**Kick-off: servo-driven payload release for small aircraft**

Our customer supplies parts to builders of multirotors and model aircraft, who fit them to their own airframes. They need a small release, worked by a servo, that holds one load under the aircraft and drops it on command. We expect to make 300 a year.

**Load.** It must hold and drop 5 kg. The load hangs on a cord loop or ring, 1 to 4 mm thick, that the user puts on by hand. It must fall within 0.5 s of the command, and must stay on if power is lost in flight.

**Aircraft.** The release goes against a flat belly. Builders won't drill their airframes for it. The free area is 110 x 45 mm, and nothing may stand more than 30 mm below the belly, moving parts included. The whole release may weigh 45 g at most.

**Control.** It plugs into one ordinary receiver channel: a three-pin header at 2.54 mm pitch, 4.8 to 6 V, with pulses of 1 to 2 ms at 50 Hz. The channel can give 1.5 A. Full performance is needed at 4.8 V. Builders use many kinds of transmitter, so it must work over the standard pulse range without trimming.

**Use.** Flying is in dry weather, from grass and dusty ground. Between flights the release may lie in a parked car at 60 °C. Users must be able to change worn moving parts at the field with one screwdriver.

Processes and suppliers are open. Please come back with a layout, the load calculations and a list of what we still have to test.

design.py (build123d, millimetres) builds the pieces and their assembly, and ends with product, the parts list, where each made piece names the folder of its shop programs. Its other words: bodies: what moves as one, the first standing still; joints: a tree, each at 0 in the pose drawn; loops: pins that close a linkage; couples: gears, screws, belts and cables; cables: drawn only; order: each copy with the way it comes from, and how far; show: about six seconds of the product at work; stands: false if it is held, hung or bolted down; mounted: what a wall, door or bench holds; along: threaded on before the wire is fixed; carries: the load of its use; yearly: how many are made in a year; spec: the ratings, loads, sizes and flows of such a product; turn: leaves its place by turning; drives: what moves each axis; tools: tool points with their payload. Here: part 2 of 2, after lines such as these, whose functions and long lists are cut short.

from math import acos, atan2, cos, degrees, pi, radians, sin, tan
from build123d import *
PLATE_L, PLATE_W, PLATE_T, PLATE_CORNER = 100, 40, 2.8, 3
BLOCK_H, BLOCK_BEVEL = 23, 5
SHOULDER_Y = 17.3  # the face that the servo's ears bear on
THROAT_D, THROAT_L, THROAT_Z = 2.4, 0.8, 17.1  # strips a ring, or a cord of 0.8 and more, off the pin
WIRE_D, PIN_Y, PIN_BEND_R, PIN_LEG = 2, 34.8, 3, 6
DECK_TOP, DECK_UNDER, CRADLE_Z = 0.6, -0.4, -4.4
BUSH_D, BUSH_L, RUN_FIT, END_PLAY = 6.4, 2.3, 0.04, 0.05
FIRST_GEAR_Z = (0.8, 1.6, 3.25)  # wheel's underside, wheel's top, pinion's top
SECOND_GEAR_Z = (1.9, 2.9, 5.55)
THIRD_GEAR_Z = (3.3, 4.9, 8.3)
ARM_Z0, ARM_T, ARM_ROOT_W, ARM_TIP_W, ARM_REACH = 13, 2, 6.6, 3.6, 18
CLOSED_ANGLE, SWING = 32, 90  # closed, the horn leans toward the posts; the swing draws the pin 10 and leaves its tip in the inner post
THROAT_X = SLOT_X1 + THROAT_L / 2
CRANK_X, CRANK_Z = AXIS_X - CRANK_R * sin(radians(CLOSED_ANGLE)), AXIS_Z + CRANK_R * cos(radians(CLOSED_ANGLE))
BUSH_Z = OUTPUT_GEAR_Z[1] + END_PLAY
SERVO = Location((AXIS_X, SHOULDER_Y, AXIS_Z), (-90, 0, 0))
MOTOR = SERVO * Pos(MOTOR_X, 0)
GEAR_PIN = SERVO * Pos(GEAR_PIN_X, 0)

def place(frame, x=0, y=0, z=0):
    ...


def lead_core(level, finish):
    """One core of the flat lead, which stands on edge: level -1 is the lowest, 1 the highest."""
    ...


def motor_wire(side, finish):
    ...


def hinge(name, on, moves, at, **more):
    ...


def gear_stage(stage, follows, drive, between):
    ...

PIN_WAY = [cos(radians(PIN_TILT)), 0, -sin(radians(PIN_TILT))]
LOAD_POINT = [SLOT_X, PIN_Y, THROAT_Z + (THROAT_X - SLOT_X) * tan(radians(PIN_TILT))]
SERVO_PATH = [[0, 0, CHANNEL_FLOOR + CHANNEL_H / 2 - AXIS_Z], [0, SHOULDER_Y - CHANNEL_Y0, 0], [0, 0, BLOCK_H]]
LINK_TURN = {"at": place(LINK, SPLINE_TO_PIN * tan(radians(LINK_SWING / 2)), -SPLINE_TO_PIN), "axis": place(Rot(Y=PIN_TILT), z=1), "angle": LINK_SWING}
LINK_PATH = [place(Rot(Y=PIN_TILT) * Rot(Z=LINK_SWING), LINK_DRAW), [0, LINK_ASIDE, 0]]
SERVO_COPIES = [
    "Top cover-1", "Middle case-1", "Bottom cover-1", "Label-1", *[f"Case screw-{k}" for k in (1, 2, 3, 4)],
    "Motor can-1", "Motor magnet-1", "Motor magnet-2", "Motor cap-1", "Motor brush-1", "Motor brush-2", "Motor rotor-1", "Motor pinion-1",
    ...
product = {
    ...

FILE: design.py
    # Pulses of 1 to 2 ms use 90 of the servo's 180 degrees. The pin is free to 16 degrees past closed and out of the slot 14 before open,
    # so the nearest of the 21 spline teeth (8.6 degrees off at most) works untrimmed
    "joints": [
        hinge("release", "frame", "horn", place(SERVO, z=BUSH_Z + BUSH_L / 2), range=[0, SWING]),
        hinge("pin pivot", "horn", "pin", [CRANK_X, SHOULDER_Y + ARM_Z0 + ARM_T / 2, CRANK_Z]),
        hinge("third gear", "frame", "third gear", place(GEAR_PIN, z=THIRD_GEAR_Z[1])),
        hinge("second gear", "frame", "second gear", place(SERVO, z=SECOND_GEAR_Z[1])),
        hinge("first gear", "frame", "first gear", place(GEAR_PIN, z=FIRST_GEAR_Z[1])),
        hinge("motor", "frame", "rotor", place(MOTOR, z=DECK_UNDER)),
    ],
    # The pin slides and rocks in the throat
    "loops": [{"type": "slot", "between": ["pin", "frame"], "at": [THROAT_X, PIN_Y, THROAT_Z], "axis": [0, 1, 0], "along": PIN_WAY}],
    "couples": [
        gear_stage(3, "third gear", "release", ["Third gear-1", "Output gear-1"]),
        gear_stage(2, "second gear", "third gear", ["Second gear-1", "Third gear-1"]),
        gear_stage(1, "first gear", "second gear", ["First gear-1", "Second gear-1"]),
        gear_stage(0, "motor", "first gear", ["Motor pinion-1", "First gear-1"]),
    ],
    # Stall torque and free speed at 4.8 V; a third of stall in steady use
    "drives": [{"joint": "release", "by": ["Motor can-1", "Motor rotor-1"], "rated": 0.06, "peak": 0.18, "speed": 600, "brake": False}],
    # The posts carry the load; the servo only overcomes friction. On the PTFE film (friction 0.12) dropping 5 kg takes 0.1 N m for 0.3 s.
    # A pin worn bare (0.3) stalls the servo at 3.8 kg, and is renewed
    "tools": [{"on": "Pin-1", "at": LOAD_POINT, "payload_kg": 5}],
    # Supply: one rail of 4.8 to 6 V, 1 A at stall, from the aircraft's receiver through the socket (3 A), the red core and the brown return (26 AWG).
    # Command: pulses of 1 to 2 ms at 50 Hz on the orange core, to the control chip.
    # Motor: driven by the two half bridges (2 A each) through the red and black motor wires.
    # Feedback: the 5 kohm potentiometer's three legs stand in the board. There is no brake, fan or stop button; the receiver's failsafe holds the pin closed.
    "cables": [
        lead_core(1, "#f7ab1e plastic"), lead_core(0, "#d23a26 plastic"), lead_core(-1, "#5e3026 plastic"),
        motor_wire(1, "red plastic"), motor_wire(-1, "black plastic"),
    ],
    "order": [
        {"put": ["Base-1"]},
        {"put": ["Insert-1"], "from": [0, 1, 0], "travel": PLATE_W},
        {"put": ["Ear screw-3"], "from": [0, 1, 0], "travel": PLATE_W},
        {"put": SERVO_COPIES, "path": SERVO_PATH},
        {"put": ["Socket-1", "Contact-1", "Contact-2", "Contact-3"], "from": [0, 0, 1], "travel": BLOCK_H},
        {"put": ["Ear screw-1", "Ear screw-2"], "from": [0, 1, 0], "travel": PLATE_W},
        # On the bench the horn goes over the pin's free tip, round the bend and up to the head
        {"group": "link", "steps": [{"put": ["Pin-1"]}, {"put": ["Horn-1"], "along": "Pin-1"}]},
        # The servo stands at its closed pulse
        {"put": ["@link"], "turn": LINK_TURN, "path": LINK_PATH},
        {"put": ["Horn screw-1"], "from": [0, 1, 0], "travel": 12},
    ],
    "show": [
        {"move": {"release": SWING}, "seconds": 1.5},
        {"move": {"release": 0}, "seconds": 1.5},
        {"move": {"release": 0}, "seconds": 0.8},
        {"move": {"release": SWING}, "seconds": 0.7},
        {"move": {"release": 0}, "seconds": 1.5},
    ],
    # In flight the base is taped or strapped under the aircraft, and the load pulls the pin away from the plate
    "stands": False,
    "mounted": ["Base-1"],
    "carries": [{"on": ["Pin-1"], "newtons": 49, "way": [0, 0, 1], "at": LOAD_POINT}],
    "spec": {"grams": 41.4, "volts": 4.8},
}
